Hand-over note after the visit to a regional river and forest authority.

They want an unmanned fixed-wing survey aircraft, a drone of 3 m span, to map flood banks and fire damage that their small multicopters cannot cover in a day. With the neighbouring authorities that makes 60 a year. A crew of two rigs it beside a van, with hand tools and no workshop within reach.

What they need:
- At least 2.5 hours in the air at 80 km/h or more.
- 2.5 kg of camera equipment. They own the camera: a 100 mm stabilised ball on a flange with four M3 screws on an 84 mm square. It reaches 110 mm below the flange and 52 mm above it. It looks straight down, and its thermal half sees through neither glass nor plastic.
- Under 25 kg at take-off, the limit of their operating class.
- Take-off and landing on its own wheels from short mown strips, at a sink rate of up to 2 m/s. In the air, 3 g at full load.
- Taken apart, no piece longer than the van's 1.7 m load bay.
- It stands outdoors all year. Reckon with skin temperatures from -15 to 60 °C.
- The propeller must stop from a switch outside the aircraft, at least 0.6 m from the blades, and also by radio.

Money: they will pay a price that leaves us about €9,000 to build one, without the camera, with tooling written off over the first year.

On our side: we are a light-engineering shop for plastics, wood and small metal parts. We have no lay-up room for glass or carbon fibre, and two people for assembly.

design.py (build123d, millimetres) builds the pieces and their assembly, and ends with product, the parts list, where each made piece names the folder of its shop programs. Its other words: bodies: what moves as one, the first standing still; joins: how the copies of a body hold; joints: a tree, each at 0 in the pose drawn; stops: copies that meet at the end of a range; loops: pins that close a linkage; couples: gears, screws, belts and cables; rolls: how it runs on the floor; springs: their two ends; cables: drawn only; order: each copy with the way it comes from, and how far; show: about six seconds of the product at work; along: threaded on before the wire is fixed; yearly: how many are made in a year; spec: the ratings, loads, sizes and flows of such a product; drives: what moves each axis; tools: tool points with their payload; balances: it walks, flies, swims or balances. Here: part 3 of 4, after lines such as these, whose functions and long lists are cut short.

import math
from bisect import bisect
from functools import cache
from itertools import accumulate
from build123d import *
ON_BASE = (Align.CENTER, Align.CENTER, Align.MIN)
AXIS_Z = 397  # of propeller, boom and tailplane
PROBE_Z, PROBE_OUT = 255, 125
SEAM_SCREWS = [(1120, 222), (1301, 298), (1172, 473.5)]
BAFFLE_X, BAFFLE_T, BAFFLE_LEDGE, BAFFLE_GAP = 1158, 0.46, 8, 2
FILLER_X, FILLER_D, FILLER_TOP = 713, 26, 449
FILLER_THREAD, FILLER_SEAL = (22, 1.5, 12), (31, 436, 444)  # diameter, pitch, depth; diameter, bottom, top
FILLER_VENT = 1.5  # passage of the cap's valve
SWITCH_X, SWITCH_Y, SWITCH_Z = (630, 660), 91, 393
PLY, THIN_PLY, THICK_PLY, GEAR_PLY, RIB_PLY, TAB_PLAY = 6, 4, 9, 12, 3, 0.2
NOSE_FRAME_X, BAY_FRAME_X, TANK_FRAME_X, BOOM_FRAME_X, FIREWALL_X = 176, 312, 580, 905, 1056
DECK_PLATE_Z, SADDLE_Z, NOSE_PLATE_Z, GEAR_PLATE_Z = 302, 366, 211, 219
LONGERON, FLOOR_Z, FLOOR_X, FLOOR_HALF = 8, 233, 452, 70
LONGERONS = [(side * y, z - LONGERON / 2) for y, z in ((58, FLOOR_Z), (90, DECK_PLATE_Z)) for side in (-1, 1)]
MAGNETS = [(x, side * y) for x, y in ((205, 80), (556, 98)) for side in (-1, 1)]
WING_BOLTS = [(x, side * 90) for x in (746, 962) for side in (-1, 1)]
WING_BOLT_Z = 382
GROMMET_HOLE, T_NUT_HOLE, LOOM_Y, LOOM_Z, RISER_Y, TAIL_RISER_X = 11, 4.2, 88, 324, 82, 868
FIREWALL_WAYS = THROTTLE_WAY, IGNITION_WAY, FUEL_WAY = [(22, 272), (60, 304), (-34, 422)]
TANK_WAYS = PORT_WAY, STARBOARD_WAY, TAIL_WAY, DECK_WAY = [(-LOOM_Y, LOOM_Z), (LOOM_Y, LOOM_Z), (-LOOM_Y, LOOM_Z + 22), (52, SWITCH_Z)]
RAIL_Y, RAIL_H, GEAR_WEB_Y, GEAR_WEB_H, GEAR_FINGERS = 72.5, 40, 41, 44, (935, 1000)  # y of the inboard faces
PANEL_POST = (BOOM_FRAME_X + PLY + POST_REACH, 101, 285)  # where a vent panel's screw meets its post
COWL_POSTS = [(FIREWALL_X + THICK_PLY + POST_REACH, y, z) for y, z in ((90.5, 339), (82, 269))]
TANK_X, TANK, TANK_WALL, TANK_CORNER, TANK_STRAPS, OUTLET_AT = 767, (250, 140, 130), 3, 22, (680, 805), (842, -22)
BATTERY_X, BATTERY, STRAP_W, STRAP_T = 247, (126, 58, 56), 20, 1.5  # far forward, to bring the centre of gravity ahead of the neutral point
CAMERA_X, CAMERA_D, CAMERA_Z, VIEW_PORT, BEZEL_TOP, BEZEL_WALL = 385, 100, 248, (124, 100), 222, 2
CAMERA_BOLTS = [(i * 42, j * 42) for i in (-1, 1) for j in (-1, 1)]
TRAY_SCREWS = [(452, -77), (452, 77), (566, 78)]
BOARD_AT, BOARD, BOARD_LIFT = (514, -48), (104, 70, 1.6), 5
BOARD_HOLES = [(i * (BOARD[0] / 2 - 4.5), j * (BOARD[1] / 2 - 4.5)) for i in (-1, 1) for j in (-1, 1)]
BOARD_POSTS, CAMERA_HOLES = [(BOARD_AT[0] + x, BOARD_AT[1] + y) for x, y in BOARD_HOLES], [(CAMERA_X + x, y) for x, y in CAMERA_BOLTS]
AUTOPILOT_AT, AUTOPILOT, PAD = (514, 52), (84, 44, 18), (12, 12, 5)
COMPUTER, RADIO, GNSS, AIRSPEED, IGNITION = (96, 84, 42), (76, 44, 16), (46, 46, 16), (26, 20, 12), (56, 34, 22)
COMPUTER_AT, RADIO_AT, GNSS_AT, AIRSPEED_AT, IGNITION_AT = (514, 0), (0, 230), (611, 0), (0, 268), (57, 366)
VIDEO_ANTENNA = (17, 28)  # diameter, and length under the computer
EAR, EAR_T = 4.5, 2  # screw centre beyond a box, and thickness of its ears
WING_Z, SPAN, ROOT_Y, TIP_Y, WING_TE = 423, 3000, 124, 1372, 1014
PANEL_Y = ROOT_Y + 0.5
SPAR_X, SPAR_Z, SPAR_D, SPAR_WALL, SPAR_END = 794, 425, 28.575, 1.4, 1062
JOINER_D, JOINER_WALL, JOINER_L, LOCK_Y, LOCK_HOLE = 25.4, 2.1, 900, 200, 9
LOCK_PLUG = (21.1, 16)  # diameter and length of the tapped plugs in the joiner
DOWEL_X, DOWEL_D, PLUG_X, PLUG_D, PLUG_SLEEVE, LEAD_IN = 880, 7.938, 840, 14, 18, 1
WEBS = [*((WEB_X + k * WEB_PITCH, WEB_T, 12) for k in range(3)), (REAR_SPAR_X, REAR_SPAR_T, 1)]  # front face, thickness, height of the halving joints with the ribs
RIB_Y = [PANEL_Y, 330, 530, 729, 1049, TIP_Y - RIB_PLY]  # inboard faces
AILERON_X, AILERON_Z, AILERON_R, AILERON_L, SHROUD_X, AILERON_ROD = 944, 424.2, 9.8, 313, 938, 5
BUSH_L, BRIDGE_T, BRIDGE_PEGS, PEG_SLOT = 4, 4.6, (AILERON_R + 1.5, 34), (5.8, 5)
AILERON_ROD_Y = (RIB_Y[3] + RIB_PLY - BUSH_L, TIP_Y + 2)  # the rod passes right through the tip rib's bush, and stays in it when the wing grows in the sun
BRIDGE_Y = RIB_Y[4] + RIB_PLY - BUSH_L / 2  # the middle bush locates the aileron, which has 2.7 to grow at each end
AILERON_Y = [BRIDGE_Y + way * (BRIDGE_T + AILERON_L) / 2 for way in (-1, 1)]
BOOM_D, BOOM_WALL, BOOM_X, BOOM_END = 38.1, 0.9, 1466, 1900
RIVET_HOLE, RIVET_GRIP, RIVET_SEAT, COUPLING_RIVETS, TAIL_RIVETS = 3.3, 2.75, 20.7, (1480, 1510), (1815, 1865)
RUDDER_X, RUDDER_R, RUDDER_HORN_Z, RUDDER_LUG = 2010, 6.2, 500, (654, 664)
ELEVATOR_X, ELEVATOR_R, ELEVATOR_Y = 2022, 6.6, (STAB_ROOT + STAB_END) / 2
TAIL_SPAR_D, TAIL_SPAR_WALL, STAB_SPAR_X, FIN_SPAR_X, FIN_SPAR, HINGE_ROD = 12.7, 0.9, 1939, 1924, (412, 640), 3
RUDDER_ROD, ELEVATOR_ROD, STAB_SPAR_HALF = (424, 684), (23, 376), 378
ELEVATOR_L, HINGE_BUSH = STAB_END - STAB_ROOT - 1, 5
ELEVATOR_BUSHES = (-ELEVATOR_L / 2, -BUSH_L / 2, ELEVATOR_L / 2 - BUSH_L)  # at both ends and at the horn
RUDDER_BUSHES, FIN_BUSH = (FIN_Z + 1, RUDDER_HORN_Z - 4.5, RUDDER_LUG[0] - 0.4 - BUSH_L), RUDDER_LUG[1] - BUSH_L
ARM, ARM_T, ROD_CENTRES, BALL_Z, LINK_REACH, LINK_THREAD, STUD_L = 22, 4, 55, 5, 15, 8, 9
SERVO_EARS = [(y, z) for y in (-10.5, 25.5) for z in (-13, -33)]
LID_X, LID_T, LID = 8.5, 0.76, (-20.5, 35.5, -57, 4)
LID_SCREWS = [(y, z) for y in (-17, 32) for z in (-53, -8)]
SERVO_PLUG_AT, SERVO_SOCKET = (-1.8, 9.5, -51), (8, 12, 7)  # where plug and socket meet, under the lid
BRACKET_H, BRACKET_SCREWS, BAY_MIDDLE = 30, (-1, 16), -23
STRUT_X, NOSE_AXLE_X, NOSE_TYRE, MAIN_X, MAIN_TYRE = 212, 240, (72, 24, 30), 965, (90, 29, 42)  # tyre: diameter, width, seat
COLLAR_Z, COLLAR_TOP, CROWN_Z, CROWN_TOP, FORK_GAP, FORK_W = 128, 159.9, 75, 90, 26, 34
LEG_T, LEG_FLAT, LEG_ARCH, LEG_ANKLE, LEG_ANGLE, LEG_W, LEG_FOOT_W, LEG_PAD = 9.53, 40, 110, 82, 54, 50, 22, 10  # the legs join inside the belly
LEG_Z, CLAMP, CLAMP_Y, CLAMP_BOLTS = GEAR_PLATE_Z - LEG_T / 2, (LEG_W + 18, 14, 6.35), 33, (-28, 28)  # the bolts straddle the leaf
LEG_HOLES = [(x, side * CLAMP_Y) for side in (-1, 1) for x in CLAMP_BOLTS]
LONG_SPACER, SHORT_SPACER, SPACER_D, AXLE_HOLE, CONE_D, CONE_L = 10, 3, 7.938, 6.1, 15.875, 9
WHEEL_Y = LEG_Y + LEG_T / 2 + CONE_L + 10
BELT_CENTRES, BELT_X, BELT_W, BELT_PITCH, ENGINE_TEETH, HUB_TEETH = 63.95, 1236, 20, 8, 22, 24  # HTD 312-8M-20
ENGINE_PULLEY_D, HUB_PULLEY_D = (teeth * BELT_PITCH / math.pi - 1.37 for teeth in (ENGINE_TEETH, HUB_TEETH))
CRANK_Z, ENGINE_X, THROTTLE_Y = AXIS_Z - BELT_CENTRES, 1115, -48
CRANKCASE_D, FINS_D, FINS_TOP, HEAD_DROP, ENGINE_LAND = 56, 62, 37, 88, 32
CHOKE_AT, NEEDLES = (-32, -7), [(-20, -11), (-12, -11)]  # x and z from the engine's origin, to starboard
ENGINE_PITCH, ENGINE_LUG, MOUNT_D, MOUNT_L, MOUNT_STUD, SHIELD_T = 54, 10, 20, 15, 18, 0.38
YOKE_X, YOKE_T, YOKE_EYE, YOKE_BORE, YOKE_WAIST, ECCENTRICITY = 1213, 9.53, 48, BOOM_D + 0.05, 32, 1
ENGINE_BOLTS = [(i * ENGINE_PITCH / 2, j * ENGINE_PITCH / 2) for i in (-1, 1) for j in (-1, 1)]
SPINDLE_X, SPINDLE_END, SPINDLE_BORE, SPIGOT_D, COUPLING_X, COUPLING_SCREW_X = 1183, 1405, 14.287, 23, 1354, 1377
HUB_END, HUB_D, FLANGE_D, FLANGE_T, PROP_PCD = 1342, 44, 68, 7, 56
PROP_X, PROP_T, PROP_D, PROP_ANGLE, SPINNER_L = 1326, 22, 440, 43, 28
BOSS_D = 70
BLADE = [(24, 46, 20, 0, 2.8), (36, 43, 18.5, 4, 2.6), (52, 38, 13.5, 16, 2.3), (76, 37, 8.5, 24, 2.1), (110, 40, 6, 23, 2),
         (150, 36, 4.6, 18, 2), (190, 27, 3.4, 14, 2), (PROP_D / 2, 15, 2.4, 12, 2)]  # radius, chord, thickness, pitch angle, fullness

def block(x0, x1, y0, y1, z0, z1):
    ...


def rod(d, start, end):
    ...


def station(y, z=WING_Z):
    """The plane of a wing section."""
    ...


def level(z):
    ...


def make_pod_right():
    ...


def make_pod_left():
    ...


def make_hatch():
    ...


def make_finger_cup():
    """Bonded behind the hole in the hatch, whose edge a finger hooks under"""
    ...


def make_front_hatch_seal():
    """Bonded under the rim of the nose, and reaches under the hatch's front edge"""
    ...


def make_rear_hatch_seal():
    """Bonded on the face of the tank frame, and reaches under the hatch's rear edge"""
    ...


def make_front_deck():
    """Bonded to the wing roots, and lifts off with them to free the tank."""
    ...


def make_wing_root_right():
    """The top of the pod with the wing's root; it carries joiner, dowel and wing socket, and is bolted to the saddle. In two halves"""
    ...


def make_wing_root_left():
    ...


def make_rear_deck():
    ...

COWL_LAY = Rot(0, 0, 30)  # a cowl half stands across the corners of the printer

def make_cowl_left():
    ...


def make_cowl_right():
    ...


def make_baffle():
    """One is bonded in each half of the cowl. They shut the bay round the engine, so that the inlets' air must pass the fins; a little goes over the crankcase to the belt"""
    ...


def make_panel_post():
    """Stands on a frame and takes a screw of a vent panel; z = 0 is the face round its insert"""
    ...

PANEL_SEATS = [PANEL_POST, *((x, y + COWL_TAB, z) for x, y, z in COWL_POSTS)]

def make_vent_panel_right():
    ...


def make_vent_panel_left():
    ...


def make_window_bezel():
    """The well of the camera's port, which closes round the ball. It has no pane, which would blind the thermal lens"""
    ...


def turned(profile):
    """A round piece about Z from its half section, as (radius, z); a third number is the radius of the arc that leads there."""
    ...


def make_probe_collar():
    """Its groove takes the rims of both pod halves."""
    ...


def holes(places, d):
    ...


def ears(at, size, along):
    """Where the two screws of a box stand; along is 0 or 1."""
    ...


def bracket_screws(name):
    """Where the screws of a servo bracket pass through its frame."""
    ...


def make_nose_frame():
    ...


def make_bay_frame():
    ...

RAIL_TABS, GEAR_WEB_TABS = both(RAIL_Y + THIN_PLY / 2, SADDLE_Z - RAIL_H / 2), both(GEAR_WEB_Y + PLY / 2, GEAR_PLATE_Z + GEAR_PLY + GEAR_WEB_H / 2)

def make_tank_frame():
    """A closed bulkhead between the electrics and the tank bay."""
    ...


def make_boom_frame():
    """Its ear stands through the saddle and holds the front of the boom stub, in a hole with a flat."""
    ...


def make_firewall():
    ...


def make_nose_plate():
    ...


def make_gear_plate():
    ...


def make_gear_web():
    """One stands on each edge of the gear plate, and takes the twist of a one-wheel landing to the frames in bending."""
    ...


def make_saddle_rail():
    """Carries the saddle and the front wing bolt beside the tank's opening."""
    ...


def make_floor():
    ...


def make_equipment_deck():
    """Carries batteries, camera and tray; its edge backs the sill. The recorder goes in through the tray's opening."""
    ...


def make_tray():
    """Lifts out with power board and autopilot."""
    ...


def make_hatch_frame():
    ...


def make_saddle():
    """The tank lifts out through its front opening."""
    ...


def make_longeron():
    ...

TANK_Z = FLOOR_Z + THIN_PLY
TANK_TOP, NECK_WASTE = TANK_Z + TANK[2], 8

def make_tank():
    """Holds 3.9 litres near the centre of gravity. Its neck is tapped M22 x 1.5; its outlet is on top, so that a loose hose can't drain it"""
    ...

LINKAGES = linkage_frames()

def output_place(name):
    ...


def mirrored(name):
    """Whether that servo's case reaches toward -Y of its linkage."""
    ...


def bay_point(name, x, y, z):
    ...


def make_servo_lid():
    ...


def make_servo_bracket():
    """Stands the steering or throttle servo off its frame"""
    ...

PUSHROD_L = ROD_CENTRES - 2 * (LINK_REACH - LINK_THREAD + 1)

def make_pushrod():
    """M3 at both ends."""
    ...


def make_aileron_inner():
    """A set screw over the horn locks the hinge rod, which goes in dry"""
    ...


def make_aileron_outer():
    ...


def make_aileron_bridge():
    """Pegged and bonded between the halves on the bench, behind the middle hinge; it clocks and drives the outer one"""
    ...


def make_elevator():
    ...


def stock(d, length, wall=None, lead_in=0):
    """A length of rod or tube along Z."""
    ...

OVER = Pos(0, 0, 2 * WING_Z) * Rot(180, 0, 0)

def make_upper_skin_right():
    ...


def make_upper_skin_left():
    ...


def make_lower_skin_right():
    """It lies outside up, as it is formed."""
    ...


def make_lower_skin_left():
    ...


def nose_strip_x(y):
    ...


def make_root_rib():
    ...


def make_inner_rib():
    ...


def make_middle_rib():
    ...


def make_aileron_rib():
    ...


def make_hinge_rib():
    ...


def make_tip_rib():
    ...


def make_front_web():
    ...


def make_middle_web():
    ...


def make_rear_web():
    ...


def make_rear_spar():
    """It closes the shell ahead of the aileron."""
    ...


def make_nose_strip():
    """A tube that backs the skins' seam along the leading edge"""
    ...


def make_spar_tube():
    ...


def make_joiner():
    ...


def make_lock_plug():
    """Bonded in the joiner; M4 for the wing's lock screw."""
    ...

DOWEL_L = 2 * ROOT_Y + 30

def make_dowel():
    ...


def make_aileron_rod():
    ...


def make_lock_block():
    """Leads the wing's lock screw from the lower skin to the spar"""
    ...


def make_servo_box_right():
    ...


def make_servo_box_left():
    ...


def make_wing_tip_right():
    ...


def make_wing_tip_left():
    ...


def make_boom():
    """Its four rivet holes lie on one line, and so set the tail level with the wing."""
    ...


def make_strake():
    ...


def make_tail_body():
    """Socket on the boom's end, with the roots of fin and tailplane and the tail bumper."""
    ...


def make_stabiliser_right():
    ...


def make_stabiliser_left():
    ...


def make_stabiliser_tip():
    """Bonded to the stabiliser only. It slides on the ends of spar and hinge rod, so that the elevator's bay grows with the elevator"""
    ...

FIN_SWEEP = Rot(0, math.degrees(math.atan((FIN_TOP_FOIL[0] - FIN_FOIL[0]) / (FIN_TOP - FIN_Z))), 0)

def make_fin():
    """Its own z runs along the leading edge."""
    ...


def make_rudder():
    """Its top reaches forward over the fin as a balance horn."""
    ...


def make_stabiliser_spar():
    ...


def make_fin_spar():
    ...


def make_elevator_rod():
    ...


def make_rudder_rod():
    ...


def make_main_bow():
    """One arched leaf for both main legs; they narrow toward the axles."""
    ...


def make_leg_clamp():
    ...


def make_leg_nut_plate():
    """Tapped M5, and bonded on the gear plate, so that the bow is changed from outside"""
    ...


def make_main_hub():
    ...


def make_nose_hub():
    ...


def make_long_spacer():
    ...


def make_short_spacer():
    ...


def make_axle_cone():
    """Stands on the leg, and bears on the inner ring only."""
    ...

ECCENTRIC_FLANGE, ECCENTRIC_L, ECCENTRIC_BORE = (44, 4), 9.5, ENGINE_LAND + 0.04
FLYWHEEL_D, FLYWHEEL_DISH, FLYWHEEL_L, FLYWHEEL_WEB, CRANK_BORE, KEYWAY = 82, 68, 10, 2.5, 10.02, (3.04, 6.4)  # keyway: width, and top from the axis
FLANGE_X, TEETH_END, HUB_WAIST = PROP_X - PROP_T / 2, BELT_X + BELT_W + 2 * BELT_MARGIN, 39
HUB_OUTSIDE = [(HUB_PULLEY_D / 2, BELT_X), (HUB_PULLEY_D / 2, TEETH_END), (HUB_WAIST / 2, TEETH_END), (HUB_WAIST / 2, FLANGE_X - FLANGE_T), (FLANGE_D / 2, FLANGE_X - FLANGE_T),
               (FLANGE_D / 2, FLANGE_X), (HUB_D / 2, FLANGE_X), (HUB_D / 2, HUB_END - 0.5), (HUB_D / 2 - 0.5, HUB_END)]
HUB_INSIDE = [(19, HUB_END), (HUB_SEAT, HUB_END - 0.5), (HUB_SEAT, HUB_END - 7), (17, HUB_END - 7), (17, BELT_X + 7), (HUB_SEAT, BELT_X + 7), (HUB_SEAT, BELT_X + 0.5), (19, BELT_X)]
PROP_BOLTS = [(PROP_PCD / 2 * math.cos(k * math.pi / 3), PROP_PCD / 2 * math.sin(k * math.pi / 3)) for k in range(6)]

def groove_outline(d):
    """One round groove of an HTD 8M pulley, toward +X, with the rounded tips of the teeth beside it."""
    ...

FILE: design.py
def pulley_outline(d, teeth):
    groove = groove_outline(d)
    with BuildSketch() as outline:
        Circle(d / 2)
        with PolarLocations(0, teeth):
            add(groove, mode=Mode.SUBTRACT)
    return outline.sketch


def make_propeller_hub():
    blank, groove = turned(HUB_OUTSIDE + HUB_INSIDE), groove_outline(HUB_PULLEY_D)
    with BuildPart() as hub:
        add(blank)
        with BuildSketch(level(BELT_X)), PolarLocations(0, HUB_TEETH):
            add(groove)
        extrude(amount=TEETH_END - BELT_X, mode=Mode.SUBTRACT)
        add([rod(4, (x, y, FLANGE_X - 10), (x, y, FLANGE_X + 1)) for x, y in PROP_BOLTS], mode=Mode.SUBTRACT)
    return hub.part


def blade_point(radius, turn):
    """A point of the blade at that radius, turn radians round its section from the leading edge."""
    k = min(bisect([row[0] for row in BLADE], radius), len(BLADE) - 1)
    steps = [(b[0] - a[0], [(v - u) / (b[0] - a[0]) for u, v in zip(a, b)]) for a, b in zip(BLADE, BLADE[1:])]
    slope = lambda i: [0] * 5 if i == 0 else [2 * p * q / (p + q) if p * q > 0 else 0 for p, q in zip(steps[i - 1][1], steps[min(i, len(steps) - 1)][1])]
    h, t = steps[k - 1][0], (radius - BLADE[k - 1][0]) / steps[k - 1][0]
    _, chord, thick, pitch, full = [(1 + 2 * t) * (1 - t) ** 2 * a + t * (1 - t) ** 2 * h * p + t * t * (3 - 2 * t) * b + t * t * (t - 1) * h * q
                                    for a, b, p, q in zip(BLADE[k - 1], BLADE[k], slope(k - 1), slope(k))]
    foil, c, s = min(max((radius - 30) / 50, 0), 1), math.cos(turn), math.sin(turn)
    scale = (abs(c) ** full + abs(s) ** full) ** (-1 / full)
    y, z = chord / 2 * c * scale, thick / 2 * s * scale * (1 + 0.35 * foil * c) - 0.3 * foil * thick * (s * s - 0.5)
    return Vector(radius, y, z).rotate(Axis.X, -pitch)


def blade_section(radius):
    """Back and face of the blade, each from edge to edge."""
    turns = [[math.pi * (half + k / 12) for k in range(13)] for half in (0, 1)]
    way = lambda t, step: (blade_point(radius, t + step) - blade_point(radius, t)) * (math.pi / 12 / step)
    return Wire([Edge.make_spline([blade_point(radius, t) for t in side], [way(side[0], 0.03), way(side[-1], -0.03)], parameters=list(range(13)), scale=False) for side in turns])


def blade_body():
    return Solid.make_loft([blade_section(BLADE[0][0] + (PROP_D / 2 - BLADE[0][0]) * k / 12) for k in range(13)])


def make_propeller():
    """440 x 305, a pusher; its z points aft."""
    blade = blade_body()
    with BuildPart() as propeller:
        Cylinder(BOSS_D / 2, PROP_T, rotation=(0, 0, 90))
        with PolarLocations(0, 2):
            add(blade)
        Cylinder(HUB_D / 2 + 0.1, 40, mode=Mode.SUBTRACT)
        with Locations(*PROP_BOLTS):
            Cylinder(2.25, 40, mode=Mode.SUBTRACT)
    return propeller.part


SPINNER_D, SPINNER_SEAT, HEAD_HOLE, SKIRT_L, BLADE_GAP = 74, 7, 7.938, PROP_T - 1, 49
SPINNER_OUTSIDE = [(SPINNER_D / 2, -SKIRT_L), (SPINNER_D / 2, 2), (22, SPINNER_L, 40)]
SPINNER_INSIDE = [(BOOM_D / 2 + 1, SPINNER_L), (BOOM_D / 2 + 1, SPINNER_L - 4), (HUB_D / 2 + 0.05, SPINNER_L - 10), (HUB_D / 2 + 0.05, 0.45), (HUB_D / 2 + 0.5, 0),
                  (BOSS_D / 2 + 0.4, 0), (BOSS_D / 2 + 0.4, -SKIRT_L)]


def make_spinner():
    """Also the propeller's clamp plate; its skirt covers the boss."""
    blank = turned(SPINNER_OUTSIDE + SPINNER_INSIDE)
    with BuildPart() as spinner:
        add(blank)
        add(block(-SPINNER_D, SPINNER_D, -BLADE_GAP / 2, BLADE_GAP / 2, -PROP_T, 0), mode=Mode.SUBTRACT)
        add([rod(4.5, (x, y, -1), (x, y, 40)) for x, y in PROP_BOLTS], mode=Mode.SUBTRACT)
        with BuildSketch(level(SPINNER_SEAT)):
            with PolarLocations(PROP_PCD / 2 + 10, len(PROP_BOLTS)):
                SlotCenterToCenter(20, HEAD_HOLE)
        extrude(amount=SPINNER_L, mode=Mode.SUBTRACT)
    return spinner.part


SOCKET_R, COUPLING_END, COUPLING_SEAT = BOOM_D / 2 - BOOM_WALL - 0.1, BOOM_X + 57, 15.2
COUPLING_OUTSIDE = [(BOOM_D / 2 - 0.55, COUPLING_X), (BOOM_D / 2 - 0.05, COUPLING_X + 0.5), (BOOM_D / 2 - 0.05, BOOM_X), (SOCKET_R, BOOM_X), (SOCKET_R, COUPLING_END - 0.5), (SOCKET_R - 0.5, COUPLING_END)]
COUPLING_INSIDE = [(16.5, COUPLING_END), (16.5, SPINDLE_END + 12), (SPINDLE_BORE / 2, SPINDLE_END + 12), (SPINDLE_BORE / 2, SPINDLE_END), (SPIGOT_D / 2, SPINDLE_END),
                   (SPIGOT_D / 2, COUPLING_X + 0.6), (SPIGOT_D / 2 + 0.6, COUPLING_X)]


def make_boom_coupling():
    """The field joint of the boom: it slides onto the spindle and is locked by two screws. The boom is bonded and riveted to it."""
    blank = turned(COUPLING_OUTSIDE + COUPLING_INSIDE)
    with BuildPart() as coupling:
        add(blank)
        add(rod(4.2, (0, -20, COUPLING_SCREW_X), (0, 20, COUPLING_SCREW_X)), mode=Mode.SUBTRACT)
        add([rod(HEAD_HOLE, (0, side * COUPLING_SEAT, COUPLING_SCREW_X), (0, side * 20, COUPLING_SCREW_X)) for side in (-1, 1)], mode=Mode.SUBTRACT)
        add([rod(RIVET_HOLE, (0, 0, x), (BOOM_D, 0, x)) for x in COUPLING_RIVETS], mode=Mode.SUBTRACT)
    return coupling.part


def make_power_board():
    with BuildPart() as board:
        with BuildSketch():
            RectangleRounded(*BOARD[:2], 3)
            holes(BOARD_HOLES, 3.2)
        extrude(amount=BOARD[2])
    return board.part


# Bought parts
def screw(d, length, head_d, head_h, key=0.0, round_head=False):
    with BuildPart() as part:
        Cylinder(head_d / 2, head_h, align=ON_BASE)
        if round_head:
            fillet(part.edges().sort_by(Axis.Z)[-1], 0.75 * head_h)
        if key:
            with BuildSketch(level(head_h)):
                RegularPolygon(key / 2, 6, major_radius=False)
            extrude(amount=-0.55 * head_h, mode=Mode.SUBTRACT)
        add(rod(d, (0, 0, 0), (0, 0, -length)))
    return part.part


def cap_screw(d, length):
    return screw(d, length, *{3: (5.5, 3, 2.5), 4: (7, 4, 3), 5: (8.5, 5, 4), 6: (10, 6, 5)}[d])


def button_screw(d, length):
    return screw(d, length, *{3: (5.7, 1.65, 2), 4: (7.6, 2.2, 2.5), 5: (9.5, 2.75, 3), 6: (10.5, 3.3, 4)}[d], round_head=True)


def set_screw(d, length):
    with BuildPart() as part:
        add(rod(d, (0, 0, 0), (0, 0, -length)))
        with BuildSketch():
            RegularPolygon(d / 4, 6, major_radius=False)
        extrude(amount=-2, mode=Mode.SUBTRACT)
    return part.part


def tapping_screw(d, length):
    return screw(d, length, *{2.2: (4.2, 1.8), 2.9: (5.5, 2.4)}[d], round_head=True)


def nut(d, flats, hexagon, total):
    with BuildPart() as part:
        with BuildSketch():
            RegularPolygon(flats / 2, 6, major_radius=False)
        extrude(amount=hexagon)
        Cylinder(0.45 * flats, total, align=ON_BASE)
        Cylinder(d / 2, 40, mode=Mode.SUBTRACT)
    return part.part


def lock_nut(d):
    return nut(d, *{3: (5.5, 2.4, 4), 4: (7, 3.2, 5), 5: (8, 4.7, 6.2), 6: (10, 5.2, 7)}[d])


def ring(inside, outside, z0, z1):
    return turned([(inside / 2, z0), (outside / 2, z0), (outside / 2, z1), (inside / 2, z1)])


def make_servo():
    with BuildPart() as case:
        add(block(-5, 5, -7.5, 22.5, -40.5, -5))
        fillet(case.edges().filter_by(Axis.Z), 1.2)
        add(block(-0.8, 0.8, -13.5, 28.5, -36, -10))
        add([rod(5.1, (0, 0, -9), (0, 0, 0)), *(rod(2.4, (-2, y, z), (2, y, z)) for y, z in SERVO_EARS)], mode=Mode.SUBTRACT)
    return case.part


def lever(shaft):
    """A 5 mm shaft with its arm."""
    with BuildPart() as part:
        with BuildSketch():
            Circle(4.5)
            Polygon((0, -4.5), (ARM, -3.5), (ARM, 3.5), (0, 4.5), align=None)
            with Locations((ARM, 0)):
                Circle(3.5)
            holes([(ARM, 0)], 3.1)
        extrude(amount=-ARM_T)
        add([rod(5, (0, 0, -shaft), (0, 0, -1)), rod(4.4, (0, 0, -1), (0, 0, 1.1))])
    return part.part


def make_servo_saver():
    """The steering servo's arm; its sprung hub lets the wheel castor before the gears are overloaded."""
    arm = lever(8.5)
    with BuildPart() as saver:
        add(arm)
        add(rod(15, (0, 0, -ARM_T), (0, 0, 5)))
    return saver.part


def make_servo_socket():
    wide, long, high = SERVO_SOCKET
    with BuildPart() as socket:
        add(block(-wide / 2, wide / 2, -long, 0, -high / 2, high / 2))
        add(block(-3, 3, -5, 0, -2, 2), mode=Mode.SUBTRACT)
    return socket.part


def make_servo_plug():
    with BuildPart() as plug:
        add([block(-3, 3, -5, 0, -2, 2), block(-3.5, 3.5, 0, 4, -2.5, 2.5)])
    return plug.part


def make_ball_stud():
    with BuildPart() as stud:
        with BuildSketch():
            RegularPolygon(2.5, 6, major_radius=False)
        extrude(amount=1.5)
        add(rod(3, (0, 0, -STUD_L), (0, 0, BALL_Z)))
        with Locations((0, 0, BALL_Z)):
            Sphere(2.4)
    return stud.part


def make_link_socket():
    with BuildPart() as socket:
        add([rod(7.4, (0, 0, BALL_Z - 1.7), (0, 0, BALL_Z + 3.2)), rod(5.5, (3, 0, BALL_Z), (LINK_REACH, 0, BALL_Z))])
        with Locations((0, 0, BALL_Z)):
            Sphere(2.42, mode=Mode.SUBTRACT)
        add(rod(3, (LINK_REACH - LINK_THREAD, 0, BALL_Z), (LINK_REACH + 1, 0, BALL_Z)), mode=Mode.SUBTRACT)
    return socket.part


def tyre(d, width, seat):
    with BuildPart() as part:
        with BuildSketch(Plane.XZ):
            with Locations((seat / 2 + 3.1, 0)):
                RectangleRounded((d - seat) / 2 - 3.1, width, 0.49 * ((d - seat) / 2 - 3.1), align=(Align.MIN, Align.CENTER))
            with Locations((0.97 * seat / 2, 0)):  # stretched onto its hub
                Rectangle(8, 20, align=(Align.MIN, Align.CENTER))
        revolve(axis=Axis.Z)
    return part.part


CYLINDER_X, ENGINE_NOSE = 33, 108


def make_engine():
    """Origin on the crankshaft at the mounting face; the cylinder hangs down."""
    land = YOKE_X - ECCENTRIC_FLANGE[1] - ENGINE_X
    with BuildPart() as engine:
        with BuildSketch(Plane.YZ):
            RectangleRounded(66, 66, 6)
        extrude(amount=ENGINE_LUG)
        add([rod(CRANKCASE_D, (0, 0, 0), (60, 0, 0)), Solid.make_cone(21, 17.5, land - 60, Plane((60, 0, 0), z_dir=(1, 0, 0))), rod(ENGINE_LAND, (land, 0, 0), (ENGINE_NOSE, 0, 0))])
        add(rod(38, (CYLINDER_X, 0, -10), (CYLINDER_X, 0, -HEAD_DROP)))
        add([rod(FINS_D, (CYLINDER_X, 0, -z), (CYLINDER_X, 0, -z - 1.3)) for z in range(FINS_TOP, HEAD_DROP, 4)])
        add(block(CYLINDER_X, CYLINDER_X + 33, -14, 14, -66, -48))  # exhaust port
        add([rod(16, (CYLINDER_X, 0, -HEAD_DROP), (CYLINDER_X, 0, -107)), rod(10, (CYLINDER_X, 0, -100), (CYLINDER_X, 18, -100))])  # plug cap
        add(block(76, 88, 14, 24, -5, 5))  # Hall pickup
        add([rod(12.1, (ENGINE_NOSE - 30, 0, 0), (ENGINE_NOSE + 1, 0, 0)), *(rod(5.3, (-1, y, z), (ENGINE_LUG + 1, y, z)) for y, z in ENGINE_BOLTS)], mode=Mode.SUBTRACT)
    return engine.part


PULLEY_X, PULLEY_L, CRANK_TAIL = BELT_X - ENGINE_X - 3, BELT_W + 8, 41


def make_crankshaft():
    with BuildPart() as shaft:
        add([rod(12, (ENGINE_NOSE - 29, 0, 0), (PULLEY_X, 0, 0)), rod(30, (ENGINE_NOSE + 1, 0, 0), (PULLEY_X, 0, 0)), rod(10, (PULLEY_X, 0, 0), (PULLEY_X + CRANK_TAIL, 0, 0))])
        add(block(PULLEY_X, PULLEY_X + PULLEY_L + 2, -1.5, 1.5, 0, 6.2))  # key 3 x 3
    return shaft.part


def make_carburettor():
    with BuildPart() as carburettor:
        add([block(-35, -7, -17, 17, -17, 17), rod(30, (-8, 0, 0), (0, 0, 0)), rod(26, (-42, 0, 0), (-34, 0, 0)), rod(10, (-20, 0, 0), (-20, THROTTLE_Y + 5, 0))])
        add([rod(14, (-43, 0, 0), (-26, 0, 0)), rod(5.1, (-20, THROTTLE_Y + 17, 0), (-20, THROTTLE_Y, 0))], mode=Mode.SUBTRACT)
        add([rod(d, (x, 0, z), (x, end, z)) for d, end, places in ((7, 60, [CHOKE_AT]), (4, 26, NEEDLES)) for x, z in places])
        add(rod(3.06, (CHOKE_AT[0], 20, CHOKE_AT[1]), (CHOKE_AT[0], 61, CHOKE_AT[1])), mode=Mode.SUBTRACT)
    return carburettor.part


def make_choke_knob():
    with BuildPart() as knob:
        add([rod(3, (0, 0, 20), (0, 0, 104)), rod(10, (0, 0, 103), (0, 0, 105)), block(-4.5, 4.5, -1.5, 1.5, 105, 112)])
    return knob.part

def make_engine_mount():
    """A rubber bobbin with a stud at one end and a tapped hole at the other."""
    return turned([(0, -MOUNT_STUD), (2.5, -MOUNT_STUD), (2.5, 0), (MOUNT_D / 2, 0), (MOUNT_D / 2, MOUNT_L), (2.5, MOUNT_L), (2.5, MOUNT_L - 7), (0, MOUNT_L - 7)])


def make_silencer():
    with BuildPart() as silencer:
        add(rod(40, (88, -42, -57), (88, 42, -57)))
        fillet(silencer.edges().filter_by(GeomType.CIRCLE), 8)
        add([block(CYLINDER_X + 33, 80, -14, 14, -66, -48), rod(17, (88, 0, -57), (167, 0, -86))])
        add(rod(14, (96, 0, -60), (175, 0, -89)), mode=Mode.SUBTRACT)
    return silencer.part


def make_engine_pulley():
    teeth = level(4) * pulley_outline(ENGINE_PULLEY_D, ENGINE_TEETH)
    with BuildPart() as pulley:
        Cylinder(17, PULLEY_L, align=ON_BASE)
        extrude(teeth, amount=BELT_W + 1)
        add([rod(59, (0, 0, z), (0, 0, z + 1.2)) for z in (2.8, BELT_W + 5)])
        add([rod(CRANK_BORE, (0, 0, 0), (0, 0, PULLEY_L)), block(-KEYWAY[0] / 2, KEYWAY[0] / 2, 0, KEYWAY[1], 0, PULLEY_L)], mode=Mode.SUBTRACT)
    return pulley.part


def wrap(circles, grow):
    """The outline of a band round circles (x, y, radius), which are listed anticlockwise."""
    normals = []
    for (x0, y0, r0), (x1, y1, r1) in zip(circles, circles[1:] + circles[:1]):
        normals.append(math.atan2(y1 - y0, x1 - x0) - math.acos((r0 - r1) / math.hypot(x1 - x0, y1 - y0)))
    at = lambda c, a: Vector(c[0] + (c[2] + grow) * math.cos(a), c[1] + (c[2] + grow) * math.sin(a))
    edges = []
    for k, circle in enumerate(circles):
        a, b = normals[k - 1], normals[k - 1] + (normals[k] - normals[k - 1]) % math.tau
        edges += [Edge.make_three_point_arc(at(circle, a), at(circle, (a + b) / 2), at(circle, b)), Edge.make_line(at(circle, b), at(circles[(k + 1) % len(circles)], b))]
    return Face(Wire(edges))


def band(circles, thickness, width):
    """A belt or strap in XY, from z = 0."""
    with BuildPart() as part:
        extrude(wrap(circles, thickness) - wrap(circles, 0), amount=width, dir=(0, 0, 1))
    return part.part


def make_tank_strap():
    y, r = TANK[1] / 2 - TANK_CORNER, TANK_CORNER
    half = [(LONGERONS[1][0] + 3.5, FLOOR_Z - LONGERON + 0.5, 0.75), (FLOOR_HALF - 0.5, FLOOR_Z + 0.5, 0.75), (y, TANK_TOP - r, r)]
    return band(half + [(-y, z, r) for y, z, r in reversed(half)], STRAP_T, STRAP_W)


def make_battery_strap():
    y, top = BATTERY[1], DECK_PLATE_Z + PLY + BATTERY[2]
    return band([(y - 0.2, DECK_PLATE_Z + 0.2, 0.3), (y - 3, top - 3, 3), (3 - y, top - 3, 3), (0.2 - y, DECK_PLATE_Z + 0.2, 0.3)], STRAP_T, STRAP_W)


def case(size, with_ears=True):
    """A box of electronics, standing on z = 0; one that is screwed down has an ear at each end."""
    with BuildPart() as part:
        Box(*size, align=ON_BASE)
        fillet(part.edges().filter_by(Axis.Z) if with_ears else part.edges(), 3)
        if with_ears:
            with BuildSketch():
                SlotCenterToCenter(size[0] + 2 * EAR, 8)
                holes(ears((0, 0), size, 0), 3.2)
            extrude(amount=EAR_T)
    return part.part


def make_camera():
    """A stabilised ball that looks down through the open port, flush with the belly; z = 0 is its flange."""
    drop = CAMERA_Z - DECK_PLATE_Z - PLY
    with BuildPart() as camera:
        add([rod(CAMERA_D, (0, 0, drop), (0, 0, 0)), rod(90, (0, 0, 0), (0, 0, 52))])
        with Locations((0, 0, drop)):
            Sphere(CAMERA_D / 2)
        with BuildSketch():
            RectangleRounded(104, 104, 14)
            Circle(CAMERA_D / 2 + 7)
            holes(CAMERA_BOLTS, 3.4)
        extrude(amount=3)
        add([rod(d, (x, 0, drop - 55), (x, 0, drop - 40)) for x, d in ((-11, 26), (16, 18))], mode=Mode.SUBTRACT)  # daylight and thermal lenses
    return camera.part


def make_radio_antenna():
    """An elbow and a whip, which stands upright in the plastic nose."""
    with BuildPart() as antenna:
        add([rod(9, (0, 0, 0), (0, 0, 12)), rod(7, (0, 0, 7), (0, -108, 7))])
    return antenna.part


def make_switch():
    with BuildPart() as switch:
        add([block(-6.5, 6.5, -4, 4, -13, -3), block(-5, 5, -0.4, 0.4, -18, -13), rod(6, (0, 0, -3), (0, 0, 5)), rod(3, (0, 0, 5), (0, 0, 14.7))])
    return switch.part


def connector(plug):
    """Half of a keyed 10-pole plug with a lead-in; the two meet at z = 0, the plug's body on +z."""
    r = PLUG_D / 2
    shell = turned([(0, -10), (4, -10), (5, -9), (5, 0.5), (r, 0.5), (r, 10.5), (0, 10.5)] if plug else [(0, -16), (r, -16), (r, 0), (5.85, 0), (5.05, -0.8), (5.05, -10.2), (0, -10.2)])
    with BuildPart() as part:
        add(shell)
        if plug:
            add(block(0, 5.8, -0.9, 0.9, -8, 1))
        else:
            add(block(0, 6, -1, 1, -9.2, 1), mode=Mode.SUBTRACT)
    return part.part


def make_blind_rivet():
    """As set; its head lies on z = 0."""
    return turned([(0.9, 1), (2, 1), (3.2, 0.3), (3.2, 0), (1.6, 0), (1.6, -RIVET_GRIP), (2.1, -RIVET_GRIP), (1.8, -RIVET_GRIP - 2), (0.9, -RIVET_GRIP - 2)])


def make_probe():
    return turned([(0, -PROBE_OUT), (1.2, -PROBE_OUT), (2.5, 3 - PROBE_OUT), (2.5, -58), (4, -56), (4, 30), (0, 30)])


def bush(bore, outside, length, flange=None):
    """A plain bearing; its flange lies on z = 0, and the sleeve reaches down."""
    if not flange:
        return ring(bore + 0.04, outside, 0, length)
    return turned([(bore / 2 + 0.02, 1 - length), (outside / 2, 1 - length), (outside / 2, 0), (flange / 2, 0), (flange / 2, 1), (bore / 2 + 0.02, 1)])


def t_nut(d, barrel, length, flange, thickness):
    """Its flange lies under z = 0."""
    return turned([(d / 2, -thickness), (flange / 2, -thickness), (flange / 2, 0), (barrel / 2, 0), (barrel / 2, length), (d / 2, length)])


def grommet(bore, wall):
    """It sits in a wall from z = 0."""
    r, lip = GROMMET_HOLE / 2, 1.5
    return turned([(bore / 2, -lip), (r + 2, -lip), (r + 2, 0), (r, 0), (r, wall), (r + 2, wall), (r + 2, wall + lip), (bore / 2, wall + lip)])


def make_hub_nut():
    return turned([(12.5, 0), (14.3, 0), (14.3, 0.8), (19, 1.8), (19, 7), (12.5, 7)])


def make_fuel_cap():
    """Its fluted head stands above the skin, and seals on the neck's rim. Its valve lets air in as the fuel goes, and vapour out in the sun and in a climb."""
    r, vent = FILLER_THREAD[0] / 2, FILLER_VENT / 2
    blank = turned([(vent, 1), (r - 3, 1), (r - 3, -9), (r, -9), (r, 0), (FILLER_D / 2, 0), (FILLER_D / 2, 6), (FILLER_D / 2 - 1, 7), (vent, 7)])
    with BuildPart() as cap:
        add(blank)
        with BuildSketch(level(1)), PolarLocations(FILLER_D / 2 + 0.8, 12):
            Circle(2)
        extrude(amount=7, mode=Mode.SUBTRACT)
    return cap.part


def make_fuel_filter():
    """Its neck sits in the firewall's grommet, from z = 0."""
    return turned([(1.2, -34), (2.4, -34), (2.4, -26), (6, -26), (6, -1.5), (4.2, -1.5), (4.2, THICK_PLY + 2), (2.4, THICK_PLY + 2), (2.4, THICK_PLY + 10), (1.2, THICK_PLY + 10)])


def make_fuel_nipple():
    """It squeezes its grommet's wall from 1.85 to 1.55."""
    return turned([(1.2, -9), (3.4, -9), (4.4, -TANK_WALL - 1.7), (3.95, -TANK_WALL - 1.7), (3.95, 1.5), (6, 1.5), (6, 3.5), (2.4, 3.5), (2.4, 12), (1.2, 12)])


def make_belt():
    return band([(0, CRANK_Z, ENGINE_PULLEY_D / 2), (0, AXIS_Z, HUB_PULLEY_D / 2)], 2.2, BELT_W)


# Places
SIDES = (-1, 1)  # port first
FLIP, TO_X = Rot(180, 0, 0), Rot(0, 90, 0)


def toward(at, way, across=(1, 0, 0)):
    """Puts a piece's origin at a point, its z along way and its x along across."""
    return Plane(at, x_dir=across, z_dir=way).location


def aft(x, y=0, z=0):
    return toward((x, y, z), (1, 0, 0), (0, 1, 0))


def fore(x, y=0, z=0):
    return toward((x, y, z), (-1, 0, 0), (0, 1, 0))


def outward(side, x, y, z):
    return toward((x, side * y, z), (0, side, 0))


def hinged(x, y, z):
    return toward((x, y, z), (0, -1, 0))


def rib_place(side, k):
    return station(RIB_Y[k] + (PLY if k == 0 else RIB_PLY) if side > 0 else -RIB_Y[k]).location


def nose_strip_place(side):
    y = PANEL_Y + PLY + 0.5
    return toward((nose_strip_x(y), side * y, WING_Z), (nose_strip_x(y + 1) - nose_strip_x(y), side, 0), (0, 0, 1))


def web_place(side, k):
    x, thickness, _ = WEBS[k]
    return toward((x + (side < 0) * thickness, 0, WING_Z), (side, 0, 0), (0, side, 0))


def beam_place(side, y, thickness, z):
    """A plate on edge, its inboard face at y."""
    return hinged(0, y + thickness if side > 0 else -y, z)


def link_place(a, b, width):
    """A scissor link from pin a to pin b, both as (x, z)."""
    return toward((a[0], width / 2, a[1]), (0, -1, 0), (b[0] - a[0], 0, b[1] - a[1]))


def servo_place(name):
    return output_place(name) * Rot(0, 0, 180 * mirrored(name))


def servo_plug_place(name):
    return bay_point(name, *SERVO_PLUG_AT) * Rot(180 * mirrored(name), 0, 0)


def lid_place(name):
    return output_place(name) * (toward((LID_X + LID_T, 0, 0), (-1, 0, 0), (0, -1, 0)) if mirrored(name) else aft(LID_X))


def stud_places(name):
    """On the horn, and on the servo's arm."""
    return [LINKAGES[name][0].location * Pos(ARM, 0, 0), output_place(name) * Pos(ARM, 0, 0)]


def socket_places(name):
    return [place * Rot(0, 0, way * 90 * LINKAGES[name][1]) for place, way in zip(stud_places(name), (1, -1))]


def pushrod_place(name):
    return socket_places(name)[0] * Pos((ROD_CENTRES - PUSHROD_L) / 2, 0, BALL_Z) * TO_X


def hub_place(x):
    return aft(x, 0, AXIS_Z) * Rot(0, 0, 90 - PROP_ANGLE)


SURFACES, BRACKETS = list(LINKAGES)[:5], list(LINKAGES)[5:]
PLAIN_ARMS = [name for name in LINKAGES if name != "steering"]
WHEELS = {"nose wheel": outward(-1, NOSE_AXLE_X, 0, NOSE_TYRE[0] / 2), "left wheel": outward(-1, MAIN_X, WHEEL_Y, MAIN_TYRE[0] / 2),
          "right wheel": outward(1, MAIN_X, WHEEL_Y, MAIN_TYRE[0] / 2)}
NOSE_WHEEL, *MAIN_WHEELS = WHEELS.values()
DECK_TOP, FLOOR_TOP, SADDLE_TOP, FIREWALL_END = DECK_PLATE_Z + PLY, FLOOR_Z + THIN_PLY, SADDLE_Z + PLY, FIREWALL_X + THICK_PLY
TRAY_TOP, NOSE_PLATE_TOP = DECK_TOP + THIN_PLY, NOSE_PLATE_Z + THICK_PLY
ON_COMPUTER, ON_IGNITION = Pos(*COMPUTER_AT, FLOOR_TOP), aft(FIREWALL_END, *IGNITION_AT) * Rot(0, 0, 90)
COMPUTER_EARS, IGNITION_EARS = ([place * Pos(x, y, 0) for x, y in ears((0, 0), size, 0)] for place, size in ((ON_COMPUTER, COMPUTER), (ON_IGNITION, IGNITION)))
T_NUTS = [*(Pos(x, y, DECK_PLATE_Z) for x, y in CAMERA_HOLES + TRAY_SCREWS), *(ear * Pos(0, 0, -THIN_PLY) for ear in COMPUTER_EARS), *(ear * Pos(0, 0, -THICK_PLY) for ear in IGNITION_EARS)]
PADDED = {"Autopilot": (Pos(*AUTOPILOT_AT, TRAY_TOP), [(i * 32, j * 12) for i in SIDES for j in SIDES]), "Radio": (fore(NOSE_FRAME_X, *RADIO_AT), [(-26, 0), (26, 0)]),
          "GNSS receiver": (Pos(*GNSS_AT, SADDLE_TOP), [(-12, 0), (12, 0)]), "Airspeed sensor": (fore(NOSE_FRAME_X, *AIRSPEED_AT), [(0, 0)])}  # a unit's foot, and its pads
ON_STRUT, ON_ENGINE, ON_AXIS = Pos(STRUT_X, 0, 0), Pos(ENGINE_X, 0, CRANK_Z), aft(0, 0, AXIS_Z)
BOARD_Z, PULLEY_END, HUB_BEARINGS = TRAY_TOP + BOARD_LIFT, ENGINE_X + PULLEY_X + PULLEY_L, (BELT_X, HUB_END - 7)
POSTS = [outward(side, *at) for side in SIDES for at in (PANEL_POST, *COWL_POSTS)]
ON_YOKE = toward((YOKE_X, ECCENTRICITY, CRANK_Z), (1, 0, 0), (0, ECCENTRICITY, -BELT_CENTRES))
ON_CHOKE = outward(1, ENGINE_X + CHOKE_AT[0], 0, CRANK_Z + CHOKE_AT[1])
SWITCHES = [outward(1, x, SWITCH_Y, SWITCH_Z) for x in SWITCH_X]
HINGE_BUSHES = [*(hinged(ELEVATOR_X, side * ELEVATOR_Y, AXIS_Z) * Pos(0, 0, z) for side in SIDES for z in ELEVATOR_BUSHES), *(Pos(RUDDER_X, 0, z) for z in (*RUDDER_BUSHES, FIN_BUSH))]


def on_pads(name, turn=0):
    return PADDED[name][0] * Pos(0, 0, PAD[2]) * Rot(0, 0, turn)


if __name__ == "__main__":
    assembly = Compound(children=[
        Location() * make_pod_left(),  # Left pod half-1
        Location() * make_pod_right(),  # Right pod half-1
        Location() * make_hatch(),  # Hatch-1
        Location() * make_finger_cup(),  # Finger cup-1
        Location() * make_front_hatch_seal(),  # Front hatch seal-1
        Location() * make_rear_hatch_seal(),  # Rear hatch seal-1
        Location() * make_front_deck(),  # Front deck-1
        Location() * make_wing_root_left(),  # Left wing root-1
        Location() * make_wing_root_right(),  # Right wing root-1
        Location() * make_rear_deck(),  # Rear deck-1
        COWL_LAY.inverse() * make_cowl_left(),  # Left cowl-1
        COWL_LAY * make_cowl_right(),  # Right cowl-1
        *[toward((BAFFLE_X - (side > 0) * BAFFLE_T, 0, 0), (side, 0, 0), (0, side, 0)) * make_baffle() for side in SIDES],  # Baffle
        Location() * make_vent_panel_left(),  # Left vent panel-1
        Location() * make_vent_panel_right(),  # Right vent panel-1
        Location() * make_window_bezel(),  # Window bezel-1
        aft(0, 0, PROBE_Z) * make_probe_collar(),  # Probe collar-1
        aft(0, 0, PROBE_Z) * make_probe(),  # Pitot probe-1
        *[place * make_panel_post() for place in POSTS],  # Panel post
        *[place * ring(3, 4, -4, 0) for place in POSTS],  # Panel insert
        *[outward(side, x, y + 3, z) * button_screw(3, 10) for side in SIDES for x, y, z in PANEL_SEATS],  # Panel screw
        *[outward(1, x, 0, z) * ring(3, 4, -4, 0) for x, z in SEAM_SCREWS],  # Cowl insert
        *[outward(1, x, 3, z) * button_screw(3, 8) for x, z in SEAM_SCREWS],  # Cowl screw
        aft(NOSE_FRAME_X) * make_nose_frame(),  # Nose frame-1
        aft(BAY_FRAME_X) * make_bay_frame(),  # Bay frame-1
        aft(TANK_FRAME_X) * make_tank_frame(),  # Tank frame-1
        aft(BOOM_FRAME_X) * make_boom_frame(),  # Boom frame-1
        aft(FIREWALL_X) * make_firewall(),  # Firewall-1
        Pos(0, 0, NOSE_PLATE_Z) * make_nose_plate(),  # Nose plate-1
        Pos(0, 0, GEAR_PLATE_Z) * make_gear_plate(),  # Gear plate-1
        *[beam_place(side, GEAR_WEB_Y, PLY, GEAR_WEB_TABS[0][1]) * make_gear_web() for side in SIDES],  # Gear web
        Pos(0, 0, FLOOR_Z) * make_floor(),  # Floor-1
        Pos(0, 0, DECK_PLATE_Z) * make_equipment_deck(),  # Equipment deck-1
        Pos(0, 0, DECK_TOP) * make_tray(),  # Tray-1
        Pos(0, 0, DECK_TOP) * make_hatch_frame(),  # Hatch frame-1
        Pos(0, 0, SADDLE_Z) * make_saddle(),  # Saddle-1
        *[beam_place(side, RAIL_Y, THIN_PLY, RAIL_TABS[0][1]) * make_saddle_rail() for side in SIDES],  # Saddle rail
        *[Pos(BAY_FRAME_X, y, z) * make_longeron() for y, z in LONGERONS],  # Longeron
        *[Pos(x, y, z) * stock(10, 4) for z in (DECK_TOP - 4, DECK_TOP) for x, y in MAGNETS],  # Magnet
        *[Pos(x, y, SADDLE_Z) * t_nut(6, 7.6, PLY, 19, 1.3) for x, y in WING_BOLTS],  # Wing T-nut
        *[place * t_nut(3, T_NUT_HOLE, THIN_PLY, 11, 1) for place in T_NUTS],  # T-nut
        *[aft(FIREWALL_X, y, z) * grommet(8, THICK_PLY) for y, z in FIREWALL_WAYS],  # Firewall grommet
        *[aft(TANK_FRAME_X, y, z) * grommet(8, RIB_PLY) for y, z in TANK_WAYS],  # Bulkhead grommet
        *[Pos(x, y, 0) * ring(6.2, 10, SADDLE_TOP, WING_BOLT_Z) for x, y in WING_BOLTS],  # Wing sleeve
        *[Pos(x, y, WING_BOLT_Z) * ring(6.4, 12, 0, 1.6) for x, y in WING_BOLTS],  # Wing washer
        *[Pos(x, y, WING_BOLT_Z + 1.6) * cap_screw(6, 20) for x, y in WING_BOLTS],  # Wing bolt
        Pos(TANK_X, 0, TANK_Z) * make_tank(),  # Tank-1
        Pos(FILLER_X, 0, FILLER_TOP) * make_fuel_cap(),  # Fuel cap-1
        Pos(FILLER_X, 0, 0) * ring(FILLER_D - 1, *FILLER_SEAL),  # Filler seal-1
        Pos(*OUTLET_AT, TANK_TOP) * FLIP * grommet(7.3, TANK_WALL),  # Tank grommet-1
        Pos(*OUTLET_AT, TANK_TOP) * make_fuel_nipple(),  # Fuel nipple-1
        aft(FIREWALL_X, *FUEL_WAY) * make_fuel_filter(),  # Fuel filter-1
        *[aft(x - STRAP_W / 2) * make_tank_strap() for x in TANK_STRAPS],  # Tank strap
        *[Pos(BATTERY_X, side * BATTERY[1] / 2, DECK_TOP) * case(BATTERY, False) for side in SIDES],  # Battery
        aft(BATTERY_X - STRAP_W / 2) * make_battery_strap(),  # Battery strap-1
        Pos(CAMERA_X, 0, DECK_TOP) * make_camera(),  # Camera-1
        *[Pos(x, y, DECK_TOP + 3) * cap_screw(3, 10) for x, y in CAMERA_HOLES],  # Camera screw
        *[Pos(x, y, TRAY_TOP) * cap_screw(3, 12) for x, y in TRAY_SCREWS],  # Tray screw
        Pos(*BOARD_AT, BOARD_Z) * make_power_board(),  # Power board-1
        *[Pos(x, y, TRAY_TOP) * ring(3.2, 6, 0, BOARD_LIFT) for x, y in BOARD_POSTS],  # Board spacer
        *[Pos(x, y, BOARD_Z + BOARD[2]) * cap_screw(3, 16) for x, y in BOARD_POSTS],  # Board screw
        *[Pos(x, y, DECK_TOP) * FLIP * lock_nut(3) for x, y in BOARD_POSTS],  # Board nut
        *[place * Pos(x, y, 0) * Box(*PAD, align=ON_BASE) for place, pads in PADDED.values() for x, y in pads],  # Gel pad
        on_pads("Autopilot") * case(AUTOPILOT, False),  # Autopilot-1
        on_pads("Radio") * case(RADIO, False),  # Radio-1
        on_pads("Radio") * Pos(-26, -10, RADIO[2]) * make_radio_antenna(),  # Radio antenna-1
        on_pads("GNSS receiver") * case(GNSS, False),  # GNSS receiver-1
        on_pads("Airspeed sensor", 90) * case(AIRSPEED, False),  # Airspeed sensor-1
        ON_COMPUTER * case(COMPUTER),  # Computer-1
        ON_COMPUTER * FLIP * stock(*VIDEO_ANTENNA, lead_in=2),  # Video antenna-1
        *[ear * Pos(0, 0, EAR_T) * cap_screw(3, 8) for ear in COMPUTER_EARS],  # Computer screw
        ON_IGNITION * case(IGNITION),  # Ignition unit-1
        *[ear * Pos(0, 0, EAR_T) * cap_screw(3, 12) for ear in IGNITION_EARS],  # Ignition screw
        SWITCHES[0] * make_switch(),  # Ignition switch-1
        SWITCHES[1] * make_switch(),  # Master switch-1
        *[place * nut(6, 10, 3, 3) for place in SWITCHES],  # Switch nut
        Location() * make_upper_skin_left(),  # Left upper skin-1
        Location() * make_upper_skin_right(),  # Right upper skin-1
        OVER * make_lower_skin_left(),  # Left lower skin-1
        OVER * make_lower_skin_right(),  # Right lower skin-1
        Location() * make_wing_tip_left(),  # Left wing tip-1
        Location() * make_wing_tip_right(),  # Right wing tip-1
        *[rib_place(side, 0) * make_root_rib() for side in SIDES],  # Root rib
        *[rib_place(side, 1) * make_inner_rib() for side in SIDES],  # Inner rib
        *[rib_place(side, 2) * make_middle_rib() for side in SIDES],  # Middle rib
        *[rib_place(side, 3) * make_aileron_rib() for side in SIDES],  # Aileron rib
        *[rib_place(side, 4) * make_hinge_rib() for side in SIDES],  # Hinge rib
        *[rib_place(side, 5) * make_tip_rib() for side in SIDES],  # Tip rib
        *[web_place(side, 0) * make_front_web() for side in SIDES],  # Front web
        *[web_place(side, 1) * make_middle_web() for side in SIDES],  # Middle web
        *[web_place(side, 2) * make_rear_web() for side in SIDES],  # Rear web
        *[web_place(side, 3) * make_rear_spar() for side in SIDES],  # Rear spar
        *[nose_strip_place(side) * make_nose_strip() for side in SIDES],  # Nose strip
        *[outward(side, SPAR_X, PANEL_Y, SPAR_Z) * make_spar_tube() for side in SIDES],  # Spar tube
        outward(1, SPAR_X, -JOINER_L / 2, SPAR_Z) * make_joiner(),  # Joiner-1
        outward(1, DOWEL_X, -DOWEL_L / 2, SPAR_Z) * make_dowel(),  # Dowel-1
        *[Pos(SPAR_X, side * LOCK_Y, SPAR_Z) * make_lock_block() for side in SIDES],  # Lock block
        *[outward(side, SPAR_X, LOCK_Y - LOCK_PLUG[1] / 2, SPAR_Z) * make_lock_plug() for side in SIDES],  # Lock plug
        *[Pos(SPAR_X, side * LOCK_Y, SPAR_Z - SPAR_D / 2) * FLIP * cap_screw(4, 10) for side in SIDES],  # Lock screw
        *[hinged(AILERON_X, side * AILERON_Y[0], AILERON_Z) * make_aileron_inner() for side in SIDES],  # Inner aileron
        *[hinged(AILERON_X, side * AILERON_Y[1], AILERON_Z) * make_aileron_outer() for side in SIDES],  # Outer aileron
        *[hinged(AILERON_X, side * BRIDGE_Y, AILERON_Z) * make_aileron_bridge() for side in SIDES],  # Aileron bridge
        *[Pos(AILERON_X, side * AILERON_Y[0], AILERON_Z + AILERON_R - 1) * ring(3, 4, -4, 0) for side in SIDES],  # Aileron insert
        *[Pos(AILERON_X, side * AILERON_Y[0], AILERON_Z + AILERON_ROD / 2 + 6) * set_screw(3, 6) for side in SIDES],  # Aileron screw
        *[outward(side, AILERON_X, AILERON_ROD_Y[0], AILERON_Z) * make_aileron_rod() for side in SIDES],  # Aileron rod
        *[outward(side, AILERON_X, y + RIB_PLY - BUSH_L, AILERON_Z) * bush(AILERON_ROD, 7, BUSH_L) for side in SIDES for y in RIB_Y[3:]],  # Aileron bush
        Location() * make_servo_box_left(),  # Left servo box-1
        Location() * make_servo_box_right(),  # Right servo box-1
        *[place * connector(False) for place in (*(outward(side, PLUG_X, ROOT_Y, SPAR_Z) for side in SIDES), aft(SPINDLE_END, 0, AXIS_Z))],  # Loom socket
        *[place * connector(True) for place in (*(outward(side, PLUG_X, ROOT_Y, SPAR_Z) for side in SIDES), aft(SPINDLE_END, 0, AXIS_Z))],  # Loom plug
        *[outward(side, PLUG_X, ROOT_Y, SPAR_Z) * ring(PLUG_D + 0.1, PLUG_SLEEVE, -16, 0) for side in SIDES],  # Socket sleeve
        *[servo_place(name) * make_servo() for name in PLAIN_ARMS],  # Servo
        *[output_place(name) * lever(8.5) for name in PLAIN_ARMS],  # Servo arm
        servo_place("steering") * make_servo(),  # Steering servo-1
        output_place("steering") * make_servo_saver(),  # Servo saver-1
        *[servo_plug_place(name) * make_servo_socket() for name in SURFACES],  # Servo socket
        *[servo_plug_place(name) * make_servo_plug() for name in SURFACES],  # Servo plug
        *[bay_point(name, 0.8, y, z) * TO_X * tapping_screw(2.2, 6.5) for name in LINKAGES for y, z in SERVO_EARS],  # Servo screw
        *[lid_place(name) * make_servo_lid() for name in SURFACES],  # Servo lid
        *[bay_point(name, LID_X + LID_T, y, z) * TO_X * tapping_screw(2.2, 6.5) for name in SURFACES for y, z in LID_SCREWS],  # Lid screw
        *[output_place(name) * (Pos(0, 0, 2 * BAY_MIDDLE) * FLIP if mirrored(name) else Location()) * make_servo_bracket() for name in BRACKETS],  # Servo bracket
        *[fore(x, y, z) * tapping_screw(2.9, 16) for name, x in zip(BRACKETS, (NOSE_FRAME_X, FIREWALL_X)) for y, z in bracket_screws(name)],  # Bracket screw
        *[pushrod_place(name) * make_pushrod() for name in LINKAGES],  # Pushrod
        *[place * make_link_socket() for name in LINKAGES for place in socket_places(name)],  # Link socket
        *[place * Pos(LINK_REACH, 0, BALL_Z) * TO_X * nut(3, 5.5, 1.5, 1.5) for name in LINKAGES for place in socket_places(name)],  # Jam nut
        *[place * make_ball_stud() for name in LINKAGES for place in stud_places(name)],  # Ball stud
        *[place * Pos(0, 0, -ARM_T) * FLIP * lock_nut(3) for name in LINKAGES for place in stud_places(name)],  # Stud nut
        ON_AXIS * make_boom_coupling(),  # Boom coupling-1
        *[Pos(COUPLING_SCREW_X, 0, AXIS_Z) * Rot(turn, 0, 0) * Pos(0, 0, COUPLING_SEAT) * cap_screw(4, 8) for turn in (0, 180)],  # Coupling screw
        aft(BOOM_X, 0, AXIS_Z) * make_boom(),  # Boom-1
        *[outward(1, x, y, AXIS_Z) * make_blind_rivet() for y, places in ((BOOM_D / 2, COUPLING_RIVETS), (RIVET_SEAT, TAIL_RIVETS)) for x in places],  # Boom rivet
        Location() * make_strake(),  # Strake-1
        Location() * make_tail_body(),  # Tail body-1
        Location() * make_stabiliser_left(),  # Left stabiliser-1
        Location() * make_stabiliser_right(),  # Right stabiliser-1
        *[Pos(0, 0, AXIS_Z) * Rot(180 * (side < 0), 0, 0) * make_stabiliser_tip() for side in SIDES],  # Stabiliser tip
        outward(1, STAB_SPAR_X, -STAB_SPAR_HALF, AXIS_Z) * make_stabiliser_spar(),  # Stabiliser spar-1
        *[hinged(ELEVATOR_X, side * ELEVATOR_Y, AXIS_Z) * make_elevator() for side in SIDES],  # Elevator
        *[outward(side, ELEVATOR_X, ELEVATOR_ROD[0], AXIS_Z) * make_elevator_rod() for side in SIDES],  # Elevator rod
        FIN_SWEEP * make_fin(),  # Fin-1
        Pos(FIN_SPAR_X, 0, FIN_SPAR[0]) * make_fin_spar(),  # Fin spar-1
        Location() * make_rudder(),  # Rudder-1
        Pos(RUDDER_X, 0, RUDDER_ROD[0]) * make_rudder_rod(),  # Rudder rod-1
        *[place * bush(HINGE_ROD, HINGE_BUSH, BUSH_L) for place in HINGE_BUSHES],  # Hinge bush
        Pos(MAIN_X, 0, 0) * make_main_bow(),  # Main bow-1
        *[Pos(MAIN_X, side * CLAMP_Y, GEAR_PLATE_Z - LEG_T - CLAMP[2]) * make_leg_clamp() for side in SIDES],  # Leg clamp
        *[Pos(MAIN_X, side * CLAMP_Y, GEAR_PLATE_Z + GEAR_PLY) * make_leg_nut_plate() for side in SIDES],  # Leg nut plate
        *[Pos(MAIN_X + x, y, GEAR_PLATE_Z - LEG_T - CLAMP[2]) * FLIP * button_screw(5, 35) for x, y in LEG_HOLES],  # Leg bolt
        NOSE_WHEEL * make_nose_hub(),  # Nose hub-1
        NOSE_WHEEL * tyre(*NOSE_TYRE),  # Nose tyre-1
        *[place * make_main_hub() for place in MAIN_WHEELS],  # Main hub
        *[place * tyre(*MAIN_TYRE) for place in MAIN_WHEELS],  # Main tyre
        *[place * Pos(0, 0, z) * ring(6, 8.2, 0, 5) for place in WHEELS.values() for z in (-10, 5)],  # Wheel bearing inner

        *[place * Pos(0, 0, z) * ring(8.66, 13, 0, 5) for place in WHEELS.values() for z in (-10, 5)],  # Wheel bearing outer
        *[place * Pos(0, 0, -5) * make_long_spacer() for place in WHEELS.values()],  # Long spacer
        *[place * Pos(0, 0, -10 - CONE_L) * make_axle_cone() for place in MAIN_WHEELS],  # Axle cone
        *[place * make_short_spacer() for place in (*(wheel * Pos(0, 0, 10) for wheel in WHEELS.values()), NOSE_WHEEL * Pos(0, 0, -13))],  # Short spacer
        NOSE_WHEEL * Pos(0, 0, FORK_W / 2) * button_screw(6, 45),  # Nose axle-1
        *[place * Pos(0, 0, 10 + SHORT_SPACER) * button_screw(6, 50) for place in MAIN_WHEELS],  # Main axle
